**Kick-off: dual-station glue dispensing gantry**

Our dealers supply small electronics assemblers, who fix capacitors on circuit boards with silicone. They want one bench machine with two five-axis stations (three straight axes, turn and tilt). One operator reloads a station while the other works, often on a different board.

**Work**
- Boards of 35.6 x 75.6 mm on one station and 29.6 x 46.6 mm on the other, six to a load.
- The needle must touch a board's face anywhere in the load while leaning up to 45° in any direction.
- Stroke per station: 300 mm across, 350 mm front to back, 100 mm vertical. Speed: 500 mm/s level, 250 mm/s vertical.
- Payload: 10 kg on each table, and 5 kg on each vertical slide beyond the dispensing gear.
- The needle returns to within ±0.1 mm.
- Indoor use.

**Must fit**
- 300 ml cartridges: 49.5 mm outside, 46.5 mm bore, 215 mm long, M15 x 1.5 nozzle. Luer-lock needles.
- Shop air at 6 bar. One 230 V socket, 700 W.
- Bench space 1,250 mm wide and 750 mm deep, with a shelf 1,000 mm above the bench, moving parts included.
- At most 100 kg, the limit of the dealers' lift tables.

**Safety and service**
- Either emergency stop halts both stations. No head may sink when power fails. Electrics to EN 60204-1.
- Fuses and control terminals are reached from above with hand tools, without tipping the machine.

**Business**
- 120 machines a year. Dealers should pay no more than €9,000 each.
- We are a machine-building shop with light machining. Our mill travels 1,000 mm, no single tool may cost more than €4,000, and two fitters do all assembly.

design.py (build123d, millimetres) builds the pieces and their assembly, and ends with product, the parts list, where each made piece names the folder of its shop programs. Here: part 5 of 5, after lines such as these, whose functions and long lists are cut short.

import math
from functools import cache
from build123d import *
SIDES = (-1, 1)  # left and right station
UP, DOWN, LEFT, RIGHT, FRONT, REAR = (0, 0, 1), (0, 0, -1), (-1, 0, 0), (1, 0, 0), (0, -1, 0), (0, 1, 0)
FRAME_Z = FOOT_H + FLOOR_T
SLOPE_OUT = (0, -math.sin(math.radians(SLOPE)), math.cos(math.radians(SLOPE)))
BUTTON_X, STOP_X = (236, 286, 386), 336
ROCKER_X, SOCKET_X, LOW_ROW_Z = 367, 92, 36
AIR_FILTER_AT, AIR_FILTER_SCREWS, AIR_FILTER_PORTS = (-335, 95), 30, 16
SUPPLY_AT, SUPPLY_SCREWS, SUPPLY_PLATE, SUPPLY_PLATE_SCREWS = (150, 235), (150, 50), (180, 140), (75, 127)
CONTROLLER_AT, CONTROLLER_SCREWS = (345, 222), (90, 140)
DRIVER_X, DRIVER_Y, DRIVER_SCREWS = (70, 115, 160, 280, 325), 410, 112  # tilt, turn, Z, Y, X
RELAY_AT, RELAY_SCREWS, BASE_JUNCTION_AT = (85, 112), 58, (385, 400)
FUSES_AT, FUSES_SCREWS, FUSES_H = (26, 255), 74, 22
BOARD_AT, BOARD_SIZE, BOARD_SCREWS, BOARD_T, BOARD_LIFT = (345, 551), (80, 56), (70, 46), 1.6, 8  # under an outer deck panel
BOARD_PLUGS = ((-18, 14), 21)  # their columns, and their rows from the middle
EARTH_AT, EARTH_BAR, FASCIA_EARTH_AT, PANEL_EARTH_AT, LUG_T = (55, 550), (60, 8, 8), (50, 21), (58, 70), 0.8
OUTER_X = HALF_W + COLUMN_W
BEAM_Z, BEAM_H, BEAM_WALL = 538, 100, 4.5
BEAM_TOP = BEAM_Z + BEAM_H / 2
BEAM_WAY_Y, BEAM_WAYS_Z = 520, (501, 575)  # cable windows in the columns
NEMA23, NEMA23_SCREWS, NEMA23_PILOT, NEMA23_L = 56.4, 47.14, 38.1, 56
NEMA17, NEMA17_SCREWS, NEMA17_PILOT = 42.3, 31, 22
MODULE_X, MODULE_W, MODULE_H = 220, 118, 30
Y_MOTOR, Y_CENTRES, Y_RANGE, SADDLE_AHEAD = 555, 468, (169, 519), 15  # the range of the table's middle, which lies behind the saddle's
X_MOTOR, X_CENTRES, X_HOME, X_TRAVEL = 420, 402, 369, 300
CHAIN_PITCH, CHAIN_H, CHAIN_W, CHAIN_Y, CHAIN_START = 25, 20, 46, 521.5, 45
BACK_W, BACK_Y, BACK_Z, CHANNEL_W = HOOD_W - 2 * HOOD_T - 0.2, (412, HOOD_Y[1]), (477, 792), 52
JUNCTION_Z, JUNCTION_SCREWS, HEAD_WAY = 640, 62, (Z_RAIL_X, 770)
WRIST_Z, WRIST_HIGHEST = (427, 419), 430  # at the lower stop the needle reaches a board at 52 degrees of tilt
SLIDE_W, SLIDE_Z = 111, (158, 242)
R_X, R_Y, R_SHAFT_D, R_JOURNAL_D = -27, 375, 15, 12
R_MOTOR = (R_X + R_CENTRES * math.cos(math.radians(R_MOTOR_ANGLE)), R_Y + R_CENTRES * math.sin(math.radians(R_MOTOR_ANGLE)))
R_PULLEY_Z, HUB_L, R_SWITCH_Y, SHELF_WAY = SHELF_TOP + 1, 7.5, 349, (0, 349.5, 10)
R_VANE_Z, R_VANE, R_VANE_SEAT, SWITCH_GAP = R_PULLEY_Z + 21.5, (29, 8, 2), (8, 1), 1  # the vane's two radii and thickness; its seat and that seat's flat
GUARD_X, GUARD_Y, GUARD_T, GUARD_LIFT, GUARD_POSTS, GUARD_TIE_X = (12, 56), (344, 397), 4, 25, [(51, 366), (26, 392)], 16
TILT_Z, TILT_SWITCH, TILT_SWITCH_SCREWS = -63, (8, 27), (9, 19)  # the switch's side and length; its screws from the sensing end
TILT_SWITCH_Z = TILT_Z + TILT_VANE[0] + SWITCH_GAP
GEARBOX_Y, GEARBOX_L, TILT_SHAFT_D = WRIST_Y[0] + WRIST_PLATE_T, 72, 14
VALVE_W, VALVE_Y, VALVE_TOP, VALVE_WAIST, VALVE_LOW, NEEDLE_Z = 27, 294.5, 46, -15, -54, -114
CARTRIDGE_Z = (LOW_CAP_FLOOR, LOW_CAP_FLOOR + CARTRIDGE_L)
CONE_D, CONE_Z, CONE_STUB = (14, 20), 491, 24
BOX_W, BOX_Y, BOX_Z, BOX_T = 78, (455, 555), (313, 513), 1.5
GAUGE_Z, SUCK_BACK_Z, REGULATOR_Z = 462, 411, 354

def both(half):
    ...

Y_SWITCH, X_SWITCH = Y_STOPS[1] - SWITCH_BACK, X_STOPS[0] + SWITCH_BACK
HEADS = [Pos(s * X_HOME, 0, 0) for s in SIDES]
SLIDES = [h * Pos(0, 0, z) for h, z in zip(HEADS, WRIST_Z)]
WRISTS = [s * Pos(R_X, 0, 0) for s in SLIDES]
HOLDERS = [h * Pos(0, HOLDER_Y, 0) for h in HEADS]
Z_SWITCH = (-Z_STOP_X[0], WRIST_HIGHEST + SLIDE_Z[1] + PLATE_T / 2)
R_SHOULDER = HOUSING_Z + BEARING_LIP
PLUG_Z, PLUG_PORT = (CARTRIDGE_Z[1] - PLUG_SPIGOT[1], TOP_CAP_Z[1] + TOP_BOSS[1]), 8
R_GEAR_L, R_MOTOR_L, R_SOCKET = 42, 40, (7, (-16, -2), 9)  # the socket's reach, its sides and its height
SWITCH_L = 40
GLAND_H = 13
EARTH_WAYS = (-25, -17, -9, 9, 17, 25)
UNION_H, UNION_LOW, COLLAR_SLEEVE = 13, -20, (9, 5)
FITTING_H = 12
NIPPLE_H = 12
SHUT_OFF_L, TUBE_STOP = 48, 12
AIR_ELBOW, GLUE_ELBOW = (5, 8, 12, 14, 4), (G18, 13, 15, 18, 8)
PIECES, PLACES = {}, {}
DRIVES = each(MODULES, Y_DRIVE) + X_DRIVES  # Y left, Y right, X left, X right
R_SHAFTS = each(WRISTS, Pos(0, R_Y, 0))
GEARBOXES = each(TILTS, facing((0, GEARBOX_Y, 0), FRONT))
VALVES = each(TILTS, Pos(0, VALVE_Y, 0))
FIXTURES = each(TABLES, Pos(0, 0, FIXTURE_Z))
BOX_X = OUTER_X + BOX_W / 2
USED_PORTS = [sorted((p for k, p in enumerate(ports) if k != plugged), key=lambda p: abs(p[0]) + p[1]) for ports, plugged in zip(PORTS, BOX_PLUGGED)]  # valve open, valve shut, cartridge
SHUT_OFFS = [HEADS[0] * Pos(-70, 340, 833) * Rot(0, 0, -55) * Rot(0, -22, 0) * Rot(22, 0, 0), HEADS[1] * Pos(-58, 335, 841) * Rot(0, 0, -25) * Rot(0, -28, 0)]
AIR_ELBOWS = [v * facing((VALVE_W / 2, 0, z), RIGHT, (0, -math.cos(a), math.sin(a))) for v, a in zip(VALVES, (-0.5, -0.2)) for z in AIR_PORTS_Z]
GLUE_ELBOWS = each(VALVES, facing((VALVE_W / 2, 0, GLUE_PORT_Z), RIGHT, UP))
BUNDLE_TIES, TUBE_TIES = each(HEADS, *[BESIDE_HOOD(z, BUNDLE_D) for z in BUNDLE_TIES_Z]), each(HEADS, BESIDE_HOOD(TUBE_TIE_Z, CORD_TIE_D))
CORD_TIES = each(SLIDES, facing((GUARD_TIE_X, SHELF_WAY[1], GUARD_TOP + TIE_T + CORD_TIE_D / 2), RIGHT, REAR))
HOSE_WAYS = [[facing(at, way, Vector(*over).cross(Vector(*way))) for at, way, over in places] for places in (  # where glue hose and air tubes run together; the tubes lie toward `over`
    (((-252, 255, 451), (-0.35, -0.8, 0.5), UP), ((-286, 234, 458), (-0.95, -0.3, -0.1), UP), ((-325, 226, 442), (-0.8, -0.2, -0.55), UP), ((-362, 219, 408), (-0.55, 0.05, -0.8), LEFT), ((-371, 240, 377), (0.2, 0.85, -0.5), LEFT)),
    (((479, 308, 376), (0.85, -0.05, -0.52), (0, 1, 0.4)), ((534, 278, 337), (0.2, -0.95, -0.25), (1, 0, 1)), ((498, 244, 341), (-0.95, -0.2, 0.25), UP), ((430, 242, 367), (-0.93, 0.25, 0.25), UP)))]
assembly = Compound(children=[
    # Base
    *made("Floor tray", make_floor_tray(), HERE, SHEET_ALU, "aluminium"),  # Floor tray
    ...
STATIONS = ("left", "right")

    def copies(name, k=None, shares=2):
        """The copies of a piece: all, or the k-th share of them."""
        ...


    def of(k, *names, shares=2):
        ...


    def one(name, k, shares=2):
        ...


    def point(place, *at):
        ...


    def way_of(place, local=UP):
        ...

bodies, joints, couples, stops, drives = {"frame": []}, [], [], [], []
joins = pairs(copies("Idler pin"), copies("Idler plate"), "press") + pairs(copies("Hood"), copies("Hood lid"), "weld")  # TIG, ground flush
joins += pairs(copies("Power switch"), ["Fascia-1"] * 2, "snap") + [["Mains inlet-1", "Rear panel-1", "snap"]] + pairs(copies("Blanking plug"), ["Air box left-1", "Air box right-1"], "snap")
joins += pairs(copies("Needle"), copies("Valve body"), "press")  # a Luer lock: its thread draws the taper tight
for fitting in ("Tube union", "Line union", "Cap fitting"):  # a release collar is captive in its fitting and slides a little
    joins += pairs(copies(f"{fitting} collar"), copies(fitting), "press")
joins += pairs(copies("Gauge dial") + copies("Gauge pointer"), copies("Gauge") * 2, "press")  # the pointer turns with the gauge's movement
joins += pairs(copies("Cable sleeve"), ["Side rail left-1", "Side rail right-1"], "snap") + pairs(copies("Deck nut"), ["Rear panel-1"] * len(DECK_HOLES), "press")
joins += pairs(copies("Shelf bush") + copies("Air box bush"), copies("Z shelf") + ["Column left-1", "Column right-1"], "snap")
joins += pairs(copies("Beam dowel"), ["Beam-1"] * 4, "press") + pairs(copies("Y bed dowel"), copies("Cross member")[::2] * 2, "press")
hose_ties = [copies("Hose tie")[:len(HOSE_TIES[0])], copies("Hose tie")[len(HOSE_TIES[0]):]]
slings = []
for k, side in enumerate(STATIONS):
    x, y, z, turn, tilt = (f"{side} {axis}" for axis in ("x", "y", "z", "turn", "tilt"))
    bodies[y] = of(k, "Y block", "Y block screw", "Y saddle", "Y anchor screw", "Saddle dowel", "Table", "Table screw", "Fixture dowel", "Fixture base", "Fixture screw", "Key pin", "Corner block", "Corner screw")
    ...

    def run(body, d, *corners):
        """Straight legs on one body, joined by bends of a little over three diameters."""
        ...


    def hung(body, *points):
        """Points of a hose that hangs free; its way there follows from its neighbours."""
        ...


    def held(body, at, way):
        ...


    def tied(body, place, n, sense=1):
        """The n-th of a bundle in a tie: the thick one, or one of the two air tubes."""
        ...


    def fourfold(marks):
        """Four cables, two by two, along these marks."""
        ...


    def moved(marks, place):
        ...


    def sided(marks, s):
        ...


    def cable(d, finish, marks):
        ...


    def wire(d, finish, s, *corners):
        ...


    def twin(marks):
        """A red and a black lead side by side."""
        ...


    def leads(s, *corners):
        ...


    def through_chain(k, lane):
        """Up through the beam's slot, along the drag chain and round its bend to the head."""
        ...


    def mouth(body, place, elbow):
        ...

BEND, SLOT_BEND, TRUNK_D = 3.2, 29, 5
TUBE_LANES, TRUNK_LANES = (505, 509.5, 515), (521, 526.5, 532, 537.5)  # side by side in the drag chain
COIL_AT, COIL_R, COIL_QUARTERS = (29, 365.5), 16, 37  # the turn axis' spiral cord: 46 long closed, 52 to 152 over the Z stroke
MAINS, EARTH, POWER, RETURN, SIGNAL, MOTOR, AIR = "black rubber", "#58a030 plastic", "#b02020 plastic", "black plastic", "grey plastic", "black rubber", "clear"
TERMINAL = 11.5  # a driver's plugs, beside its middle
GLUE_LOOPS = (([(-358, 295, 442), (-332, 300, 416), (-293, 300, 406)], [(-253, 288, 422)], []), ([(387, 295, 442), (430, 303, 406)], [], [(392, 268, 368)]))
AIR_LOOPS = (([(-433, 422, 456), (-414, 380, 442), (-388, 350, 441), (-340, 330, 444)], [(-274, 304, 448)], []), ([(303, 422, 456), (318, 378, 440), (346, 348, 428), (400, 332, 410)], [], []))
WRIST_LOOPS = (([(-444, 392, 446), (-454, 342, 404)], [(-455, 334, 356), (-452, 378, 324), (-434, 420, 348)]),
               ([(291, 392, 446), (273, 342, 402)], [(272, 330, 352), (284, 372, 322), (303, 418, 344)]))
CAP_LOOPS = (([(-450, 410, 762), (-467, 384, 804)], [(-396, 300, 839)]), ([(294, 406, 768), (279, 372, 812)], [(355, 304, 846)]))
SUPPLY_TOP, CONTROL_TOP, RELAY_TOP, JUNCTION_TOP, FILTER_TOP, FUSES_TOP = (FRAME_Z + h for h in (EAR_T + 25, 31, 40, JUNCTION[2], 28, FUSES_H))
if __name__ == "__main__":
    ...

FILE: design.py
    # A lead takes the same terminal of its unit on both stations, dx and dy from the unit's middle
    supplied = lambda s, dy, high: [(SUPPLY_AT[0] - 99, SUPPLY_AT[1] + s * dy, z) for z in (high, SUPPLY_TOP)]
    fused = lambda s, dy, high, dx=5: [(FUSES_AT[0] + s * dx, FUSES_AT[1] + dy, z) for z in (FUSES_TOP, high)]
    relayed = lambda s, dx, dy, high: [(RELAY_AT[0] + s * dx, RELAY_AT[1] + dy, z) for z in (RELAY_TOP, high)]
    controlled = lambda s, dx, dy, high: [(CONTROLLER_AT[0] + s * dx, CONTROLLER_AT[1] + dy, z) for z in (CONTROL_TOP, high)]
    earthed = lambda n, high, s=1: [(s * (EARTH_AT[0] + EARTH_WAYS[n]), EARTH_AT[1], z) for z in (high, FRAME_Z + EARTH_BAR[2])]
    cables = [wire(2.5, MAINS, s, (7, 558, 78), (7, 520, 78), (7, 520, FILTER_TOP)) for s in SIDES]
    cables += [wire(2.5, EARTH, 1, (0, 558, 83), (0, 546, 84), (30, 546, 84), *earthed(0, 60)), wire(2.5, EARTH, 1, (42, 586, 70), (26, 586, 70), *earthed(1, 52)),
               wire(2.5, EARTH, 1, (34, 21, 27), (20, 21, 27), (0, 60, 40), (0, 440, 40), (46, 490, 50), *earthed(2, 50))]
    cables += leads(1, (93, 563.5, 48), (93, 530, 48), (60, 500, 34), (35, 470, 34), (25, 330, 54), *fused(1, 0, 54, dx=-1)[::-1])
    cables += [wire(4, SIGNAL, 1, (-STOP_X + 3.5, 46.9, 85), (-STOP_X + 3.5, 69, 58.5), (STOP_X - 3.5, 69, 58.5), (STOP_X - 3.5, 46.9, 85)),
               wire(3.5, SIGNAL, 1, *[(-x, y, z) for x, y, z in controlled(-1, 27, 57, 92)], (-286, 320, 92), (340, 320, 92), *controlled(1, 27, 57, 92)[::-1])]

    for k, (s, side) in enumerate(zip(SIDES, STATIONS)):
        x, z, turn, tilt = (f"{side} {axis}" for axis in ("x", "z", "turn", "tilt"))
        plugs = [driver + s * TERMINAL for driver in DRIVER_X]
        tier, above = ((5, 86), (0, 64))[k]  # on the left the controller's leads cross, one above the other
        pulses = [controlled(s, 7 * n - 29, 57, 62 + tier * (4 - n)) for n in range(len(plugs))]
        (left_plug, right_plug), (front_row, rear_row) = [BOARD_AT[0] + s * dx for dx in BOARD_PLUGS[0]], [BOARD_AT[1] + dy for dy in both(BOARD_PLUGS[1])]
        plugged, y_switch, x_switch = FRAME_Z + BOARD_LIFT + BOARD_T + 7, Y_MOTOR - Y_SWITCH, X_MOTOR - X_SWITCH
        on_head = lambda d, *corners: moved(run(x, d, *corners), HEADS[k])
        on_slide = lambda d, *corners: moved(run(z, d, *corners), SLIDES[k])
        # In the base
        cables += [wire(6, MAINS, s, (12, 490, FILTER_TOP), (12, 490, 68), (12, 76, 68), (130, 76, 36), (ROCKER_X - 6, 76, 36), (ROCKER_X - 6, 38, 36)),
                   wire(6, MAINS, s, (ROCKER_X + 6, 38, 41), (ROCKER_X + 6, 136, 41), (180, 136, 41), (110, 160, 68), ((110, 270, 68), (51, 160, 68))[k], *supplied(s, -35, 68)),
                   wire(2.5, EARTH, s, *earthed(3 + k, 64, s)[::-1], (36, 480, 60), (36, 330, 60), (66, 290, 57), (66, (272, 232)[k], 57), *supplied(s, -20, 57)),
                   wire(6, POWER, s, *supplied(s, 8, 76)[::-1], *fused(s, 26, 76)[::-1]),
                   wire(6, POWER, s, *fused(s, -26, 87), *relayed(s, 15, 6, 87)[::-1]),
                   wire(3.5, POWER, s, *fused(s, -12, 94), *relayed(s, 0, 6, 94)[::-1]),
                   wire(4, POWER, s, *fused(s, 0, above), *controlled(s, -47, 36, above)[::-1]),
                   wire(6, POWER, s, *relayed(s, -15, 6, 80), (plugs[0], 300, 80), (plugs[0], 351, 80)),
                   *[wire(4, POWER, s, (a + 2, 351, 70), (a + 2, 335, 70), (b - 2, 335, 70), (b - 2, 351, 70)) for a, b in zip(plugs, plugs[1:])],
                   *[wire(3.5, SIGNAL, s, low, high, (high[0], 306 + 4 * n, high[2]), *([(plug, 306 + 4 * n, 54)] if n < 4 or s < 0 else []), (plug, 338, 54), (plug, 351, 54)) for n, (plug, (low, high)) in enumerate(zip(plugs, pulses))],
                   *[wire(3.5, SIGNAL, s, (button, 48.8, 82.7), (button, 62, 67), (button, 95, high), (CONTROLLER_AT[0] + s * dx, 135, high), *controlled(s, dx, -57, high)[::-1])
                     for button, dx, high in zip(BUTTON_X, (-15, 0, 30), (74, 74 + tier, 74 + 2 * tier))],
                   wire(3, SIGNAL, s, (STOP_X + 3.5, 46.9, 85), (STOP_X + 3.5, 58, 72), (STOP_X + 3.5, 84, 84), (85, 84, 84), *relayed(s, 0, -8, 84)[::-1]),
                   wire(3, SIGNAL, s, *relayed(s, -15, -8, 92), (200, 104, 92), *controlled(s, 15, -57, 92)[::-1]),
                   wire(4, SIGNAL, s, (SOCKET_X, 21, 36), (SOCKET_X, 45, 36), (135, 85, 56), (270, 180, 70), *controlled(s, -47, -42, 70)[::-1]),
                   wire(3.5, SIGNAL, s, *controlled(s, 47, 23, 64), (411, 270, 64), (411, 320, 48), (411, 545, 48), (right_plug, rear_row, 56), (right_plug, rear_row, plugged)),
                   wire(3.5, POWER, s, *relayed(s, 15, -8, 76), *([(130, 120, 76)], [])[k], (195, 170, 80), (195, 360, 80), (195, 440, 36), (195, 500, 36), (280, 551, 48), (left_plug, rear_row, 48), (left_plug, rear_row, plugged)),
                   *leads(s, (right_plug, front_row, plugged), (right_plug, front_row, 86), (392, 470, 86), (392, 380, 86), (392, 380, JUNCTION_TOP)),
                   wire(4, SIGNAL, s, *controlled(s, 47, 53, above), (379, 380, above), (379, 380, JUNCTION_TOP)),
                   *[wire(5, MOTOR, s, (plug, 469, 46 + 6 * n), (plug, 488, 46 + 6 * n), (350 + 6 * n, 488, 46 + 6 * n), (368 + 6 * n, 440, 62), (378 + 6 * n, 395 + 8 * n, 62), (378 + 6 * n, 395 + 8 * n, JUNCTION_TOP)) for n, plug in enumerate(plugs[:3])],
                   wire(5, MOTOR, s, (plugs[3], 469, 81.5), (plugs[3], 497, 81.5), (MODULE_X, 497, 81.5), (MODULE_X, 520.8, 81.5)),
                   wire(3, SIGNAL, s, (MODULE_X, y_switch, 94), (MODULE_X, y_switch, 80), *controlled(s, -47, -22, 80)[::-1])]
        # Up the column, to the X motor and its switch, the solenoid and the regulator
        cables += [wire(5, MOTOR, s, (plugs[4], 469, 72), (plugs[4], 504.5, 72), (400, 504.5, 71), (420, 504.5, 68), (461, 504.5, 68), (461, 504.5, 420), (461, 525, 470), (461, 525, 504.5), (400, 525, 504.5), (360, 546.5, 504.5),
                        (360, 546.5, BEAM_Z), (385.8, 546.5, BEAM_Z)),
                   wire(3, SIGNAL, s, *controlled(s, 47, 40, 76), *([(402, 272, 76)], [])[k], (404, 510, 76), (461, 510, 74), (461, 510, 360), (461, 532, 420), (461, 532, 497), (328, 532, 497), (328, 548, 518), (328, 548, BEAM_Z),
                        (x_switch, 548, BEAM_Z), (x_switch, 534, BEAM_Z)),
                   *leads(s, (left_plug, front_row, plugged), (left_plug, front_row, 76), (400, 515, 74), (461, 515, 74), (461, 519.5, 339), (495.5, 519.5, 339), (495.5, 485, 375), (495.5, 485, 404))]
        outlet = (s * (AIR_FILTER_AT[0] + s * AIR_FILTER_PORTS / 2), 576, 77)
        feed = [(outlet[0], 548, 77)] if s < 0 else [(outlet[0], 548, 77), (outlet[0] + 60, 540, 60), (290, 540, 60), (340, 548, 64)]
        cables += [wire(6, "#2848a8 plastic", s, outlet, *feed, (375, 548, 66), (403, 520, 65), (461, 520, 65), (461, 526, 332), (532, 526, 332), (532, 495, 342))]
        # In the air box
        unions = [(abs(ux), uy, uz + UNION_LOW) for ux, uy, uz in USED_PORTS[k]]
        cables += [wire(4, AIR, s, (514, 495, 364), (514, 512, 364), (495.5, 520, 372), (495.5, 520, 390)),
                   wire(4, AIR, s, (540, 490, 373), (540, 490, 400), (540, 512, 430), (BOX_X, 512, GAUGE_Z), (BOX_X, 483, GAUGE_Z)),
                   wire(4, AIR, s, (495.5, 534, 440), (495.5, 534, 458), (BOX_X, 534, 458), (BOX_X, 534, SUCK_BACK_Z), (BOX_X, 481, SUCK_BACK_Z)),
                   cable(4, AIR, sided(held("frame", (495.5, 506, 440), UP) + held("frame", unions[0], UP), s)),
                   cable(4, AIR, sided(held("frame", (BOX_X, 476, SUCK_BACK_Z + 8), (0, 1, 1)) + held("frame", unions[1], UP), s)),
                   cable(6, AIR, sided(held("frame", (533, 488, 373), UP) + held("frame", (550, 505, 430), UP) + held("frame", unions[2], UP), s))]
        # Four trunk cables and three air tubes run through the beam and the drag chain to the head
        into_slot = BEAM_TOP + CHAIN_H / 2 - 2 * SLOT_BEND
        trunks = fourfold(run("frame", 6.2, (385, 425, 32), (385, 452, 32), (385, 512, 62), (472, 512, 62), (472, 512, 501), (280, 512, 501), (170, 529, into_slot), (130, 529, into_slot)))
        for n, (trunk, lane) in enumerate(zip(sorted(trunks, key=lambda marks: marks[-1][1].Y), TRUNK_LANES)):
            off_chain = moved(held(x, (-s * (32 + 6 * n), 496, 651), (0, -1, -0.45)) + held(x, (-s * (3 + 6 * n), 452, 634), (s * 0.4, -1, 0)), HEADS[k])
            cables += [cable(TRUNK_D, MOTOR, sided(trunk, s) + through_chain(k, lane) + off_chain)]
        bundle_ties = BUNDLE_TIES[2 * k:2 * k + 2]
        down_the_hood = lambda n: tied(x, bundle_ties[0], n, -1) + tied(x, bundle_ties[1], n, -1)

        def loop(points, n, beside=Pos(0, 0, 0)):
            return moved(hung(x, *points[0]) + hung(z, *points[1]), beside) + [mark for place in HOSE_WAYS[k] for mark in tied(z, place, n)] + moved(hung(z, *points[2]), beside)

        for n, ((ux, uy, _), lane) in enumerate(zip(unions, TUBE_LANES)):
            marks = held("frame", (ux, uy, BOX_Z[1] + UNION_H), UP) + run("frame", 6, (OUTER_X - 2, lane + 3, BEAM_WAYS_Z[1]), (280, lane + 3, BEAM_WAYS_Z[1]), (170, lane + 2, into_slot), (100, lane + 2, into_slot))
            marks = sided(marks, s) + through_chain(k, lane)
            if s < 0:  # round behind the head to its left side
                marks += moved(held(x, (28 + 5.5 * n, 488, 671), (0, -1, -0.2)) + held(x, (6, 468 - 5.5 * n, 665), LEFT) + held(x, (-54, 468 - 5.5 * n, 665), LEFT), HEADS[k])
            else:
                marks += moved(held(x, (-46, lane, 675), LEFT) + held(x, (-72 - 5.5 * n, 474, 675), FRONT), HEADS[k])
            if n < 2:
                cables += [cable(4, AIR, marks + down_the_hood(n + 1) + loop(AIR_LOOPS[k], n + 1, Pos(0, 4 * n - 2, 2 - 4 * n)) + mouth(tilt, AIR_ELBOWS[2 * k + n], AIR_ELBOW))]
            else:
                ends = [held(x, point(SHUT_OFFS[k], end, 0, 0), way_of(SHUT_OFFS[k], RIGHT)) for end in sorted(both(SHUT_OFF_L / 2) + both(SHUT_OFF_L / 2 - TUBE_STOP))]
                cables += [cable(6, AIR, marks + held(x, point(TUBE_TIES[k]), UP) + hung(x, *CAP_LOOPS[k][0]) + ends[0] + ends[1]),
                           cable(6, AIR, ends[2] + ends[3] + hung(x, *CAP_LOOPS[k][1]) + held(x, point(HOLDERS[k], 0, 0, PLUG_Z[1] + FITTING_H), DOWN))]
        cables += [cable(8, ("#2c3c6c plastic", "white plastic")[k], held(x, point(HOLDERS[k], 0, 0, CONE_Z - NIPPLE_H), DOWN) + loop(GLUE_LOOPS[k], 0) + mouth(tilt, GLUE_ELBOWS[k], GLUE_ELBOW))]
        # On the head, from its connector
        cables += [cable(5, MOTOR, on_head(5, (0, 448, 652), (0, 448, 695), (0, 441, 715), (0, 441, 743.5), (0, 460.3, 743.5))),
                   *twin(on_head(3, (-8, 448, 652), (-8, 448, 722), (-8, 472.7, 722))),
                   cable(3, SIGNAL, on_head(3, *[(Z_SWITCH[0], y, z) for y, z in ((468, Z_SWITCH[1]), (480, Z_SWITCH[1]), (480, 648), (452, 648))]))]
        # The spiral cord hangs from the gland to the tie on the belt guard, and goes on through the shelf to the turn motor
        top, foot = HEAD_WAY[1], point(CORD_TIES[k])[2]
        angles = [-math.pi / 2 * n for n in range(COIL_QUARTERS + 1)]
        coil = [mark for n, a in enumerate(angles) for mark in held(x if 2 * n < COIL_QUARTERS else z, point(HEADS[k], COIL_AT[0] + COIL_R * math.cos(a), COIL_AT[1] + COIL_R * math.sin(a), top + (foot - top) * n / COIL_QUARTERS), (math.sin(a), -math.cos(a), 0))]
        socket_x, socket_z = R_MOTOR[0] - NEMA17 / 2 - R_SOCKET[0] / 2, SLIDE_Z[1] - R_GEAR_L - R_MOTOR_L
        cord = on_head(5, (18, 448, 652), (18, 448, 705), (HEAD_WAY[0], 452, 738), (HEAD_WAY[0], 452, top), (HEAD_WAY[0], BACK_Y[0] - GLAND_H, top)) + coil
        cord += on_slide(5, *[(u, SHELF_WAY[1], foot - WRIST_Z[k]) for u in (GUARD_TIE_X, SHELF_WAY[0])], (*SHELF_WAY[:2], 215), (socket_x, 354, 185), (socket_x, 354, socket_z + R_SOCKET[2]))
        cables += [cable(5, MOTOR, cord), cable(3, SIGNAL, on_slide(3, (R_X, R_SWITCH_Y, R_VANE_Z - SWITCH_GAP - SWITCH_L), (R_X, R_SWITCH_Y, socket_z - 12), (socket_x, 356, socket_z - 12), (socket_x, 356, socket_z)))]
        # The wrist cable has 320 free below its last tie; the lower Z stop and a half turn take 290
        wrist = moved(held(x, (-18, 446, 652), UP) + held(x, (-42, 449, 677), LEFT) + held(x, (-64, 428, 673), (0, -1, -0.6)), HEADS[k]) + down_the_hood(0) + hung(x, *WRIST_LOOPS[k][0]) + hung(z, *WRIST_LOOPS[k][1])
        socket_x, lead_z = -NEMA23 / 2 - 4.5, TILT_SWITCH_Z + TILT_SWITCH[1] - 4
        cables += [cable(7, MOTOR, wrist + held(turn, point(GEARBOXES[k], socket_x, -3, -GEARBOX_L - 32), REAR)),
                   cable(3, SIGNAL, moved(run(turn, 3, (-4, 341, lead_z), (-36, 341, lead_z), (-36, 372, lead_z - 6), (socket_x, 440, TILT_Z + 7), (socket_x, GEARBOX_Y + GEARBOX_L + 32, TILT_Z + 7)), WRISTS[k]))]

    def put(names, way, travel):
        return [{"put": list(names), "from": list(way), "travel": travel}]

    def driven(name, k=None, shares=2, travel=40, way=UP):
        """Screws, nuts and the like come along their own axes, one step for each direction."""
        steps = {}
        for copy in copies(name, k, shares):
            steps.setdefault(tuple(way_of(PLACES[name][int(copy.rpartition("-")[2]) - 1], way)), []).append(copy)
        return [step for axis, names in steps.items() for step in put(names, axis, travel)]

    def group(name, first, steps, way, travel):
        return [{"group": name, "steps": [{"put": first}, *steps]}, *put(["@" + name], way, travel)]

    def laid(name):  # an endless belt is looped over its wheels while they are slack, and then tensioned
        return [{"put": [name], "in_place": "threaded"}]

    def belt_drive(n):
        back, at = way_of(DRIVES[n], DOWN), lambda *names: of(n, *names, shares=4)
        motor = driven("Axis pulley", n, 4) + driven("Axis pulley screw", n, 4)
        idler = driven("Idler pin", n, 4) + put(at("Idler bearings", "Idler wheel"), way_of(DRIVES[n]), 30) + put(at("Idler clip"), way_of(DRIVES[n], RIGHT), 15)
        posts = driven("Axis buffer", n, 4) + driven("Axis buffer screw", n, 4, 70)
        washers = driven("Y motor washer", n, travel=70) if n < 2 else []
        return (posts + group(f"motor {n + 1}", at("Axis motor", "Axis motor shaft"), motor, back, 90) + washers + driven("Axis motor screw", n, 4, 70)
                + group(f"idler {n + 1}", at("Idler plate"), idler, back, 70) + driven("Idler screw", n, 4) + driven("Axis switch", n, 4, 70) + driven("Axis switch nut", n, 4, 70))

    def belt_clamp(n):  # in the open: the anchor goes sideways onto the teeth, the clamp over both
        aside, out = Vector(*way_of(DRIVES[n], FRONT)), Vector(*way_of(DRIVES[n]))
        return [{"put": copies("Belt anchor", n, 4), "path": [list(1.5 * aside), list(40 * out)]}] + put(copies("Belt clamp", n, 4), out, 40)

    def y_module(k):
        blocks = copies("Y block", k)
        steps = put(copies("Y rail", k), UP, 30) + driven("Y rail screw", k) + put(blocks[1::2], FRONT, 400) + put(blocks[::2], FRONT, 400) + belt_drive(k) + laid(one("Y belt", k))
        caps = copies("Y end cap", k)
        return (driven("Y bed dowel", k) + group(f"y module {k + 1}", copies("Y bed", k), steps, UP, 80) + driven("Y bed screw", k) + belt_clamp(k)
                + group(f"saddle {k + 1}", copies("Y saddle", k), driven("Saddle dowel", k), UP, 40) + driven("Y block screw", k) + driven("Y anchor screw", k)
                + put(copies("Y cover", k), UP, 30) + put(caps[:1], FRONT, 20) + put(caps[1:], REAR, 20) + driven("Y cap screw", k) + driven("Y cover screw", k))

    def x_carriage(k):
        return (belt_drive(k + 2) + laid(one("X belt", k)) + belt_clamp(k + 2) + put(copies("Anchor spacer", k), FRONT, 40)
                + group(f"carriage {k + 1}", copies("X carriage", k), driven("Fender", k) + driven("Fender pad", k), FRONT, 60) + driven("X block screw", k) + driven("X anchor screw", k))

    def head(k):
        at = lambda *names: of(k, *names)
        rings = lambda name: list(zip(copies(f"{name} inner", k), copies(f"{name} outer", k)))
        blocks, stop_post = copies("Z block", k), lambda n: driven("Z buffer", n, 4) + driven("Z buffer screw", n, 4)
        spindle = (put(rings("R bearing")[0], UP, 80) + put(at("R spacer", "R sleeve"), UP, 80) + put(rings("R bearing")[1], UP, 30) + put(at("R shaft"), DOWN, 110) + driven("R lock nut", k))
        shelf = put(at("R motor", "R motor shaft"), DOWN, 40) + driven("R motor screw", k) + driven("Shelf bush", k)
        top = put(rings("Z top bearing")[0], UP, 30) + put(rings("Z top bearing")[1], UP, 30)
        plate = put(at("Z motor", "Z brake", "Z motor shaft"), DOWN, 40) + driven("Z motor screw", k, travel=90) + driven("Z motor nut", k)
        wrist = (driven("Wrist dowel", k) + put(at("Tilt gearbox", "Tilt motor", "Tilt motor cap", "Tilt shaft"), REAR, 50) + driven("Tilt gearbox screw", k) + put(at("Tilt switch"), FRONT, 20) + driven("Tilt switch screw", k)
                 + group(f"carrier {k + 1}", at("Valve carrier"), driven("Tilt vane", k) + driven("Tilt vane screw", k), FRONT, 40) + driven("Carrier set screw", k))
        homing = driven("R vane", k) + driven("R vane washer", k) + driven("R vane screw", k) + driven("R switch", k, travel=50) + driven("R switch nut", k)
        guard = driven("Guard post", k) + put(at("Belt guard"), UP, 20) + driven("Guard screw", k, travel=20) + put(at("Cord tie"), UP, 20) + driven("Cord tie screw", k, travel=20)
        steps = (put(at("Z rail"), FRONT, 30) + driven("Z rail screw", k) + put(blocks[1::2], DOWN, 160) + put(blocks[::2], DOWN, 120) + driven("Head dowel", k) + driven("Z switch", k) + driven("Z switch nut", k)
                 + put(at("Head connector"), REAR, 30) + driven("Head connector screw", k) + stop_post(2 * k) + put(at("Z slide plate"), FRONT, 30) + driven("Z block screw", k)
                 + group(f"spindle {k + 1}", at("R housing"), spindle, FRONT, 50) + driven("R housing screw", k, travel=50) + group(f"shelf {k + 1}", at("Z shelf"), shelf, UP, 200) + driven("Z shelf screw", k)
                 + put(at("R pulley"), UP, 30) + driven("R pulley screw", k) + put(at("R pinion"), UP, 30) + driven("R pinion screw", k) + laid(one("R belt", k)) + homing
                 + put(at("Ball screw", "Ball nut"), UP, 280) + driven("Ball nut screw", k) + stop_post(2 * k + 1) + guard
                 + group(f"low bearing {k + 1}", at("Z low block"), put(rings("Z low bearing")[0], UP, 20), DOWN, 70) + driven("Z low block screw", k) + driven("Head gland", k)
                 + group(f"top bearing {k + 1}", at("Z top block"), top, UP, 60) + driven("Z lock nut", k)
                 + group(f"z drive {k + 1}", at("Z motor plate"), plate, UP, 100) + driven("Z motor plate screw", k) + driven("Z top block screw", k)
                 + put(at("Z pulley"), UP, 30) + driven("Z pulley screw", k) + laid(one("Z belt", k))
                 + put(at("Wrist block"), DOWN, 30) + driven("Wrist washer", k) + driven("Wrist screw", k) + driven("Wrist set screw", k)
                 + group(f"wrist {k + 1}", at("Wrist plate"), wrist, DOWN, 80) + driven("Wrist plate screw", k, travel=25))
        return group(f"head {k + 1}", at("Z back plate"), steps, FRONT, 150) + driven("Head screw", k, travel=30)

    def chain(k):
        end = lambda n: driven("Chain end", n, 4) + driven("Chain screw", n, 4)
        return end(2 * k) + group(f"chain end {k + 1}", copies("Chain bracket", k), end(2 * k + 1), REAR, 130) + driven("Chain bracket screw", k) + put(copies("Drag chain", k), (SIDES[k], 0, 0), 40)

    def air_box(k):
        out, at = (SIDES[k], 0, 0), lambda *names: of(k, *names)
        inward = lambda name: [{"put": at(name), "path": [[0, 36, 0], [SIDES[k] * 80, 0, 0]]}]
        steps = (inward("Regulator") + driven("Regulator nut", k) + put(at("Gauge", "Gauge dial", "Gauge pointer"), FRONT, 40) + driven("Gauge nut", k, travel=30)
                 + [step for pair in zip(at("Tube union", "Line union"), at("Tube union collar", "Line union collar")) for step in put(pair, UP, 30)] + driven("Tube union nut", k, travel=20) + driven("Blanking plug", k))
        return (group(f"air box {k + 1}", [f"Air box {STATIONS[k]}-1"], steps, out, 40) + driven("Air box post", k, travel=90) + driven("Air box bush", k, travel=90) + put(at("Solenoid valve"), out, 90) + driven("Solenoid screw", k, travel=90)
                + inward("Suck-back valve") + driven("Suck-back nut", k) + put(at("Air box lid"), out, 20) + driven("Air box screw", k))

    def hood(k):
        at = lambda *names: of(k, *names)
        steps = put(at("Hood lid"), UP, 120) + put(at("Backing plate"), REAR, 120) + put(at("Holder saddle"), FRONT, 30) + driven("Holder saddle screw", k, travel=120)
        plug = put(at("Plug seal"), DOWN, 20) + put(at("Cap fitting", "Cap fitting collar"), UP, 20)
        holder = (put(at("Holder tube"), UP, 30) + put(at("Cartridge", "Cartridge plunger"), UP, 240) + group(f"plug {k + 1}", at("Holder plug"), plug, UP, 20) + put(at("Holder top cap"), UP, 60)
                  + put(at("Nozzle gasket"), DOWN, 30) + put(at("Outlet adapter"), DOWN, 40) + put(at("Outlet cone"), DOWN, 20) + driven("Hose nipple", k))
        valve = driven("Air elbow", k) + driven("Glue elbow", k) + put(at("Needle"), DOWN, 20)
        return (group(f"hood {k + 1}", at("Hood"), steps, UP, 360) + put(at("Bundle tie", "Tube tie"), LEFT, 20) + driven("Hood screw", k)
                + group(f"holder {k + 1}", at("Holder low cap"), holder, FRONT, 60) + put(at("Holder strap"), FRONT, 40)
                + driven("Holder strap screw", k) + driven("Holder lock screw", k) + put(at("Shut-off valve", "Shut-off knob"), UP, 40)
                + group(f"valve {k + 1}", at("Valve body", "Valve cylinder", "Valve knob"), valve, FRONT, 40) + driven("Valve screw", k) + [{"put": hose_ties[k], "in_place": "tied"}])

    def fixture(k):
        side = STATIONS[k]
        return (put(copies("Table", k), UP, 30) + driven("Table screw", k) + driven("Fixture dowel", k) + put(copies("Fixture base", k), UP, 20) + driven("Fixture screw", k) + driven("Key pin", k) + put(copies("Corner block", k), UP, 15)
                + driven("Corner screw", k, travel=20) + put([f"Tray {side}-1"], UP, 15) + put([f"Workpiece {side}-1"], UP, 15))

    def paired(way, travel, *names):
        return [step for k in (0, 1) for step in put(of(k, *names), way, travel)]

    x_blocks = copies("X block")
    controls = (driven("Push button", travel=50) + driven("Push button nut") + paired(SLOPE_OUT, 50, "Stop button", "Stop button head") + driven("Stop button nut") + paired(FRONT, 40, "Power switch", "Power switch rocker")
                + paired(FRONT, 20, "Pendant socket", "Pendant socket insert") + driven("Socket nut plate", travel=70) + driven("Socket jack screw"))
    rear = driven("Deck nut") + put(["Mains inlet-1"], REAR, 40) + put(["Fan-1"], FRONT, 30) + driven("Fan screw") + driven("Fan nut") + put(["Air filter-1"], REAR, 30) + driven("Air filter screw")
    rear += driven("Earth washer", 5, 6) + driven("Panel earth screw") + driven("Earth washer", 1, 6) + driven("Earth lug", 1) + driven("Earth washer", 4, 6) + driven("Earth nut", 2, 3)
    supplies = [step for k in (0, 1) for step in group(f"supply {k + 1}", copies("Supply plate", k), put(copies("Power supply", k), UP, 20) + driven("Power supply screw", k), UP, 130)]
    beam = (put(copies("X rail"), FRONT, 50) + driven("X rail screw") + put(x_blocks[1:4:2], LEFT, 200) + put(x_blocks[0:4:2], LEFT, 200) + put(x_blocks[4::2], RIGHT, 200) + put(x_blocks[5::2], RIGHT, 200)
            + x_carriage(0) + x_carriage(1) + driven("Beam dowel"))
    # All set screws, and all screws of motors, belt anchors, stops and moving parts, take medium thread-locker; the R bearings' outer rings take retaining compound; G1/8 threads take sealing tape
    order = ([{"put": ["Floor tray-1"]}] + put(["Side rail left-1", "Side rail right-1"], UP, 30) + driven("Floor screw") + driven("Cable sleeve") + put(copies("Foot"), DOWN, 20) + driven("Foot screw")
             + put([c for name in ("Stepper driver", "Motion controller", "Stop relay", "Fuse block", "Mains filter", "Base connector", "Earth bar") for c in copies(name)], UP, 130) + supplies
             + driven("Unit screw", travel=130) + driven("Earth screw", 0) + driven("Earth washer", 2, 6) + driven("Earth nut", 0, 3) + driven("Board standoff") + put(copies("Output board"), UP, 130) + driven("Board screw")
             + put(copies("Cross member"), UP, 40) + driven("Cross member screw") + group("fascia", ["Fascia-1"], controls, FRONT, 80) + driven("Fascia screw")
             + driven("Earth screw", 1) + [{"put": [name], "path": [[0, 0, 14], [0, 61, 0], [0, 0, 130]]} for name in ("Earth washer-1", "Earth lug-1", "Earth washer-4", "Earth nut-2")]
             + put(["Cheek-1"], LEFT, 20) + put(["Cheek-2"], RIGHT, 20) + driven("Cheek screw") + group("rear panel", ["Rear panel-1"], rear, REAR, 50) + driven("Rear panel screw"))
    for k in (0, 1):
        order += y_module(k) + fixture(k)
    order += (driven("Column dowel") + put(["Column left-1"], LEFT, 30) + driven("Column bolt", 0) + group("beam", ["Beam-1"], beam, RIGHT, 40) + driven("Beam bolt", 0)
              + put(["Column right-1"], RIGHT, 30) + driven("Column bolt", 1) + driven("Beam bolt", 1) + put(copies("Column cap"), UP, 20)
              + driven("Column cap screw") + put(["Beam front cover-1"], FRONT, 40) + driven("Front cover screw") + put(["Beam rear cover-1"], REAR, 20) + driven("Rear cover screw"))
    for k in (0, 1):
        order += head(k) + chain(k) + air_box(k) + hood(k)
    order += put(["Deck left-1", *copies("Deck outer")], REAR, 540) + put(["Deck right-1"], REAR, 540) + driven("Deck washer") + driven("Deck screw")  # last, when the wiring is tested

    show = [{"move": {"left x": 41, "left y": -82, "left z": -45, "left tilt": 45, "right x": 180, "right y": -166, "right z": -37, "right tilt": 45}, "seconds": 1},
            {"move": {"left z": -77.5, "right z": -69.5}, "seconds": 0.4},
            {"move": {"left y": -106, "right y": -190}, "seconds": 0.6},
            {"move": {"left z": -45, "right z": -37}, "seconds": 0.3},
            {"move": {"left x": 48, "left y": 82, "left turn": 90, "right x": 173, "right y": -2.5, "right turn": 90}, "seconds": 1.1},
            {"move": {"left z": -84, "right z": -76}, "seconds": 0.4},
            {"move": {"left x": 64, "right x": 157}, "seconds": 0.5},
            {"move": {"left z": -20, "right z": -12}, "seconds": 0.4},
            {"move": {"left x": 200, "left z": 0, "left turn": 0, "left tilt": 0, "right x": 80, "right z": 0, "right turn": 0, "right tilt": 0}, "seconds": 0.8},
            {"move": {"left x": 0, "left y": 0, "right x": 0, "right y": 0}, "seconds": 0.9}]

    # The glue's way: from the cartridge to the hose, and from the hose to the needle's tip
    flows = [{"of": "silicone", "bar": 6, "in": point(place, 0, 0, CARTRIDGE_Z[0] + 10), "out": point(place, 0, 0, CONE_Z - NIPPLE_H + 2), "bore": 4.5} for place in HOLDERS]
    flows += [{"of": "silicone", "bar": 6, "in": point(elbow, GLUE_ELBOW[3] - 2, 0, GLUE_ELBOW[2]), "out": point(valve, 0, 0, NEEDLE_Z + 1), "bore": 1} for elbow, valve in zip(GLUE_ELBOWS, VALVES)]

    product = {
        "name": "Dual-station glue dispensing gantry",
        "yearly": 120,
        "pieces": PIECES,
        "bodies": bodies,
        "joins": joins,
        "joints": joints,
        "stops": stops,
        "couples": couples,
        "drives": drives,
        "tools": [{"on": one("Needle", k), "at": point(VALVES[k], 0, 0, NEEDLE_Z), "payload_kg": 0.2} for k in (0, 1)] + [{"on": one("Table", k), "at": point(FIXTURES[k]), "payload_kg": 10} for k in (0, 1)]
                 + [{"on": one("Z slide plate", k), "at": point(R_SHAFTS[k], 0, 0, R_SHOULDER), "payload_kg": 5} for k in (0, 1)],
        "slings": slings,
        "cables": cables,
        "order": order,
        "show": show,
        "carries": [{"on": [one("Fixture base", k)], "newtons": 100} for k in (0, 1)],
        "spec": {"grams": 80000, "volts": 230, "watts": 700, "flows": flows, "loads": [{"in": copy, "bar": 6} for copy in copies("Holder tube")]},
    }
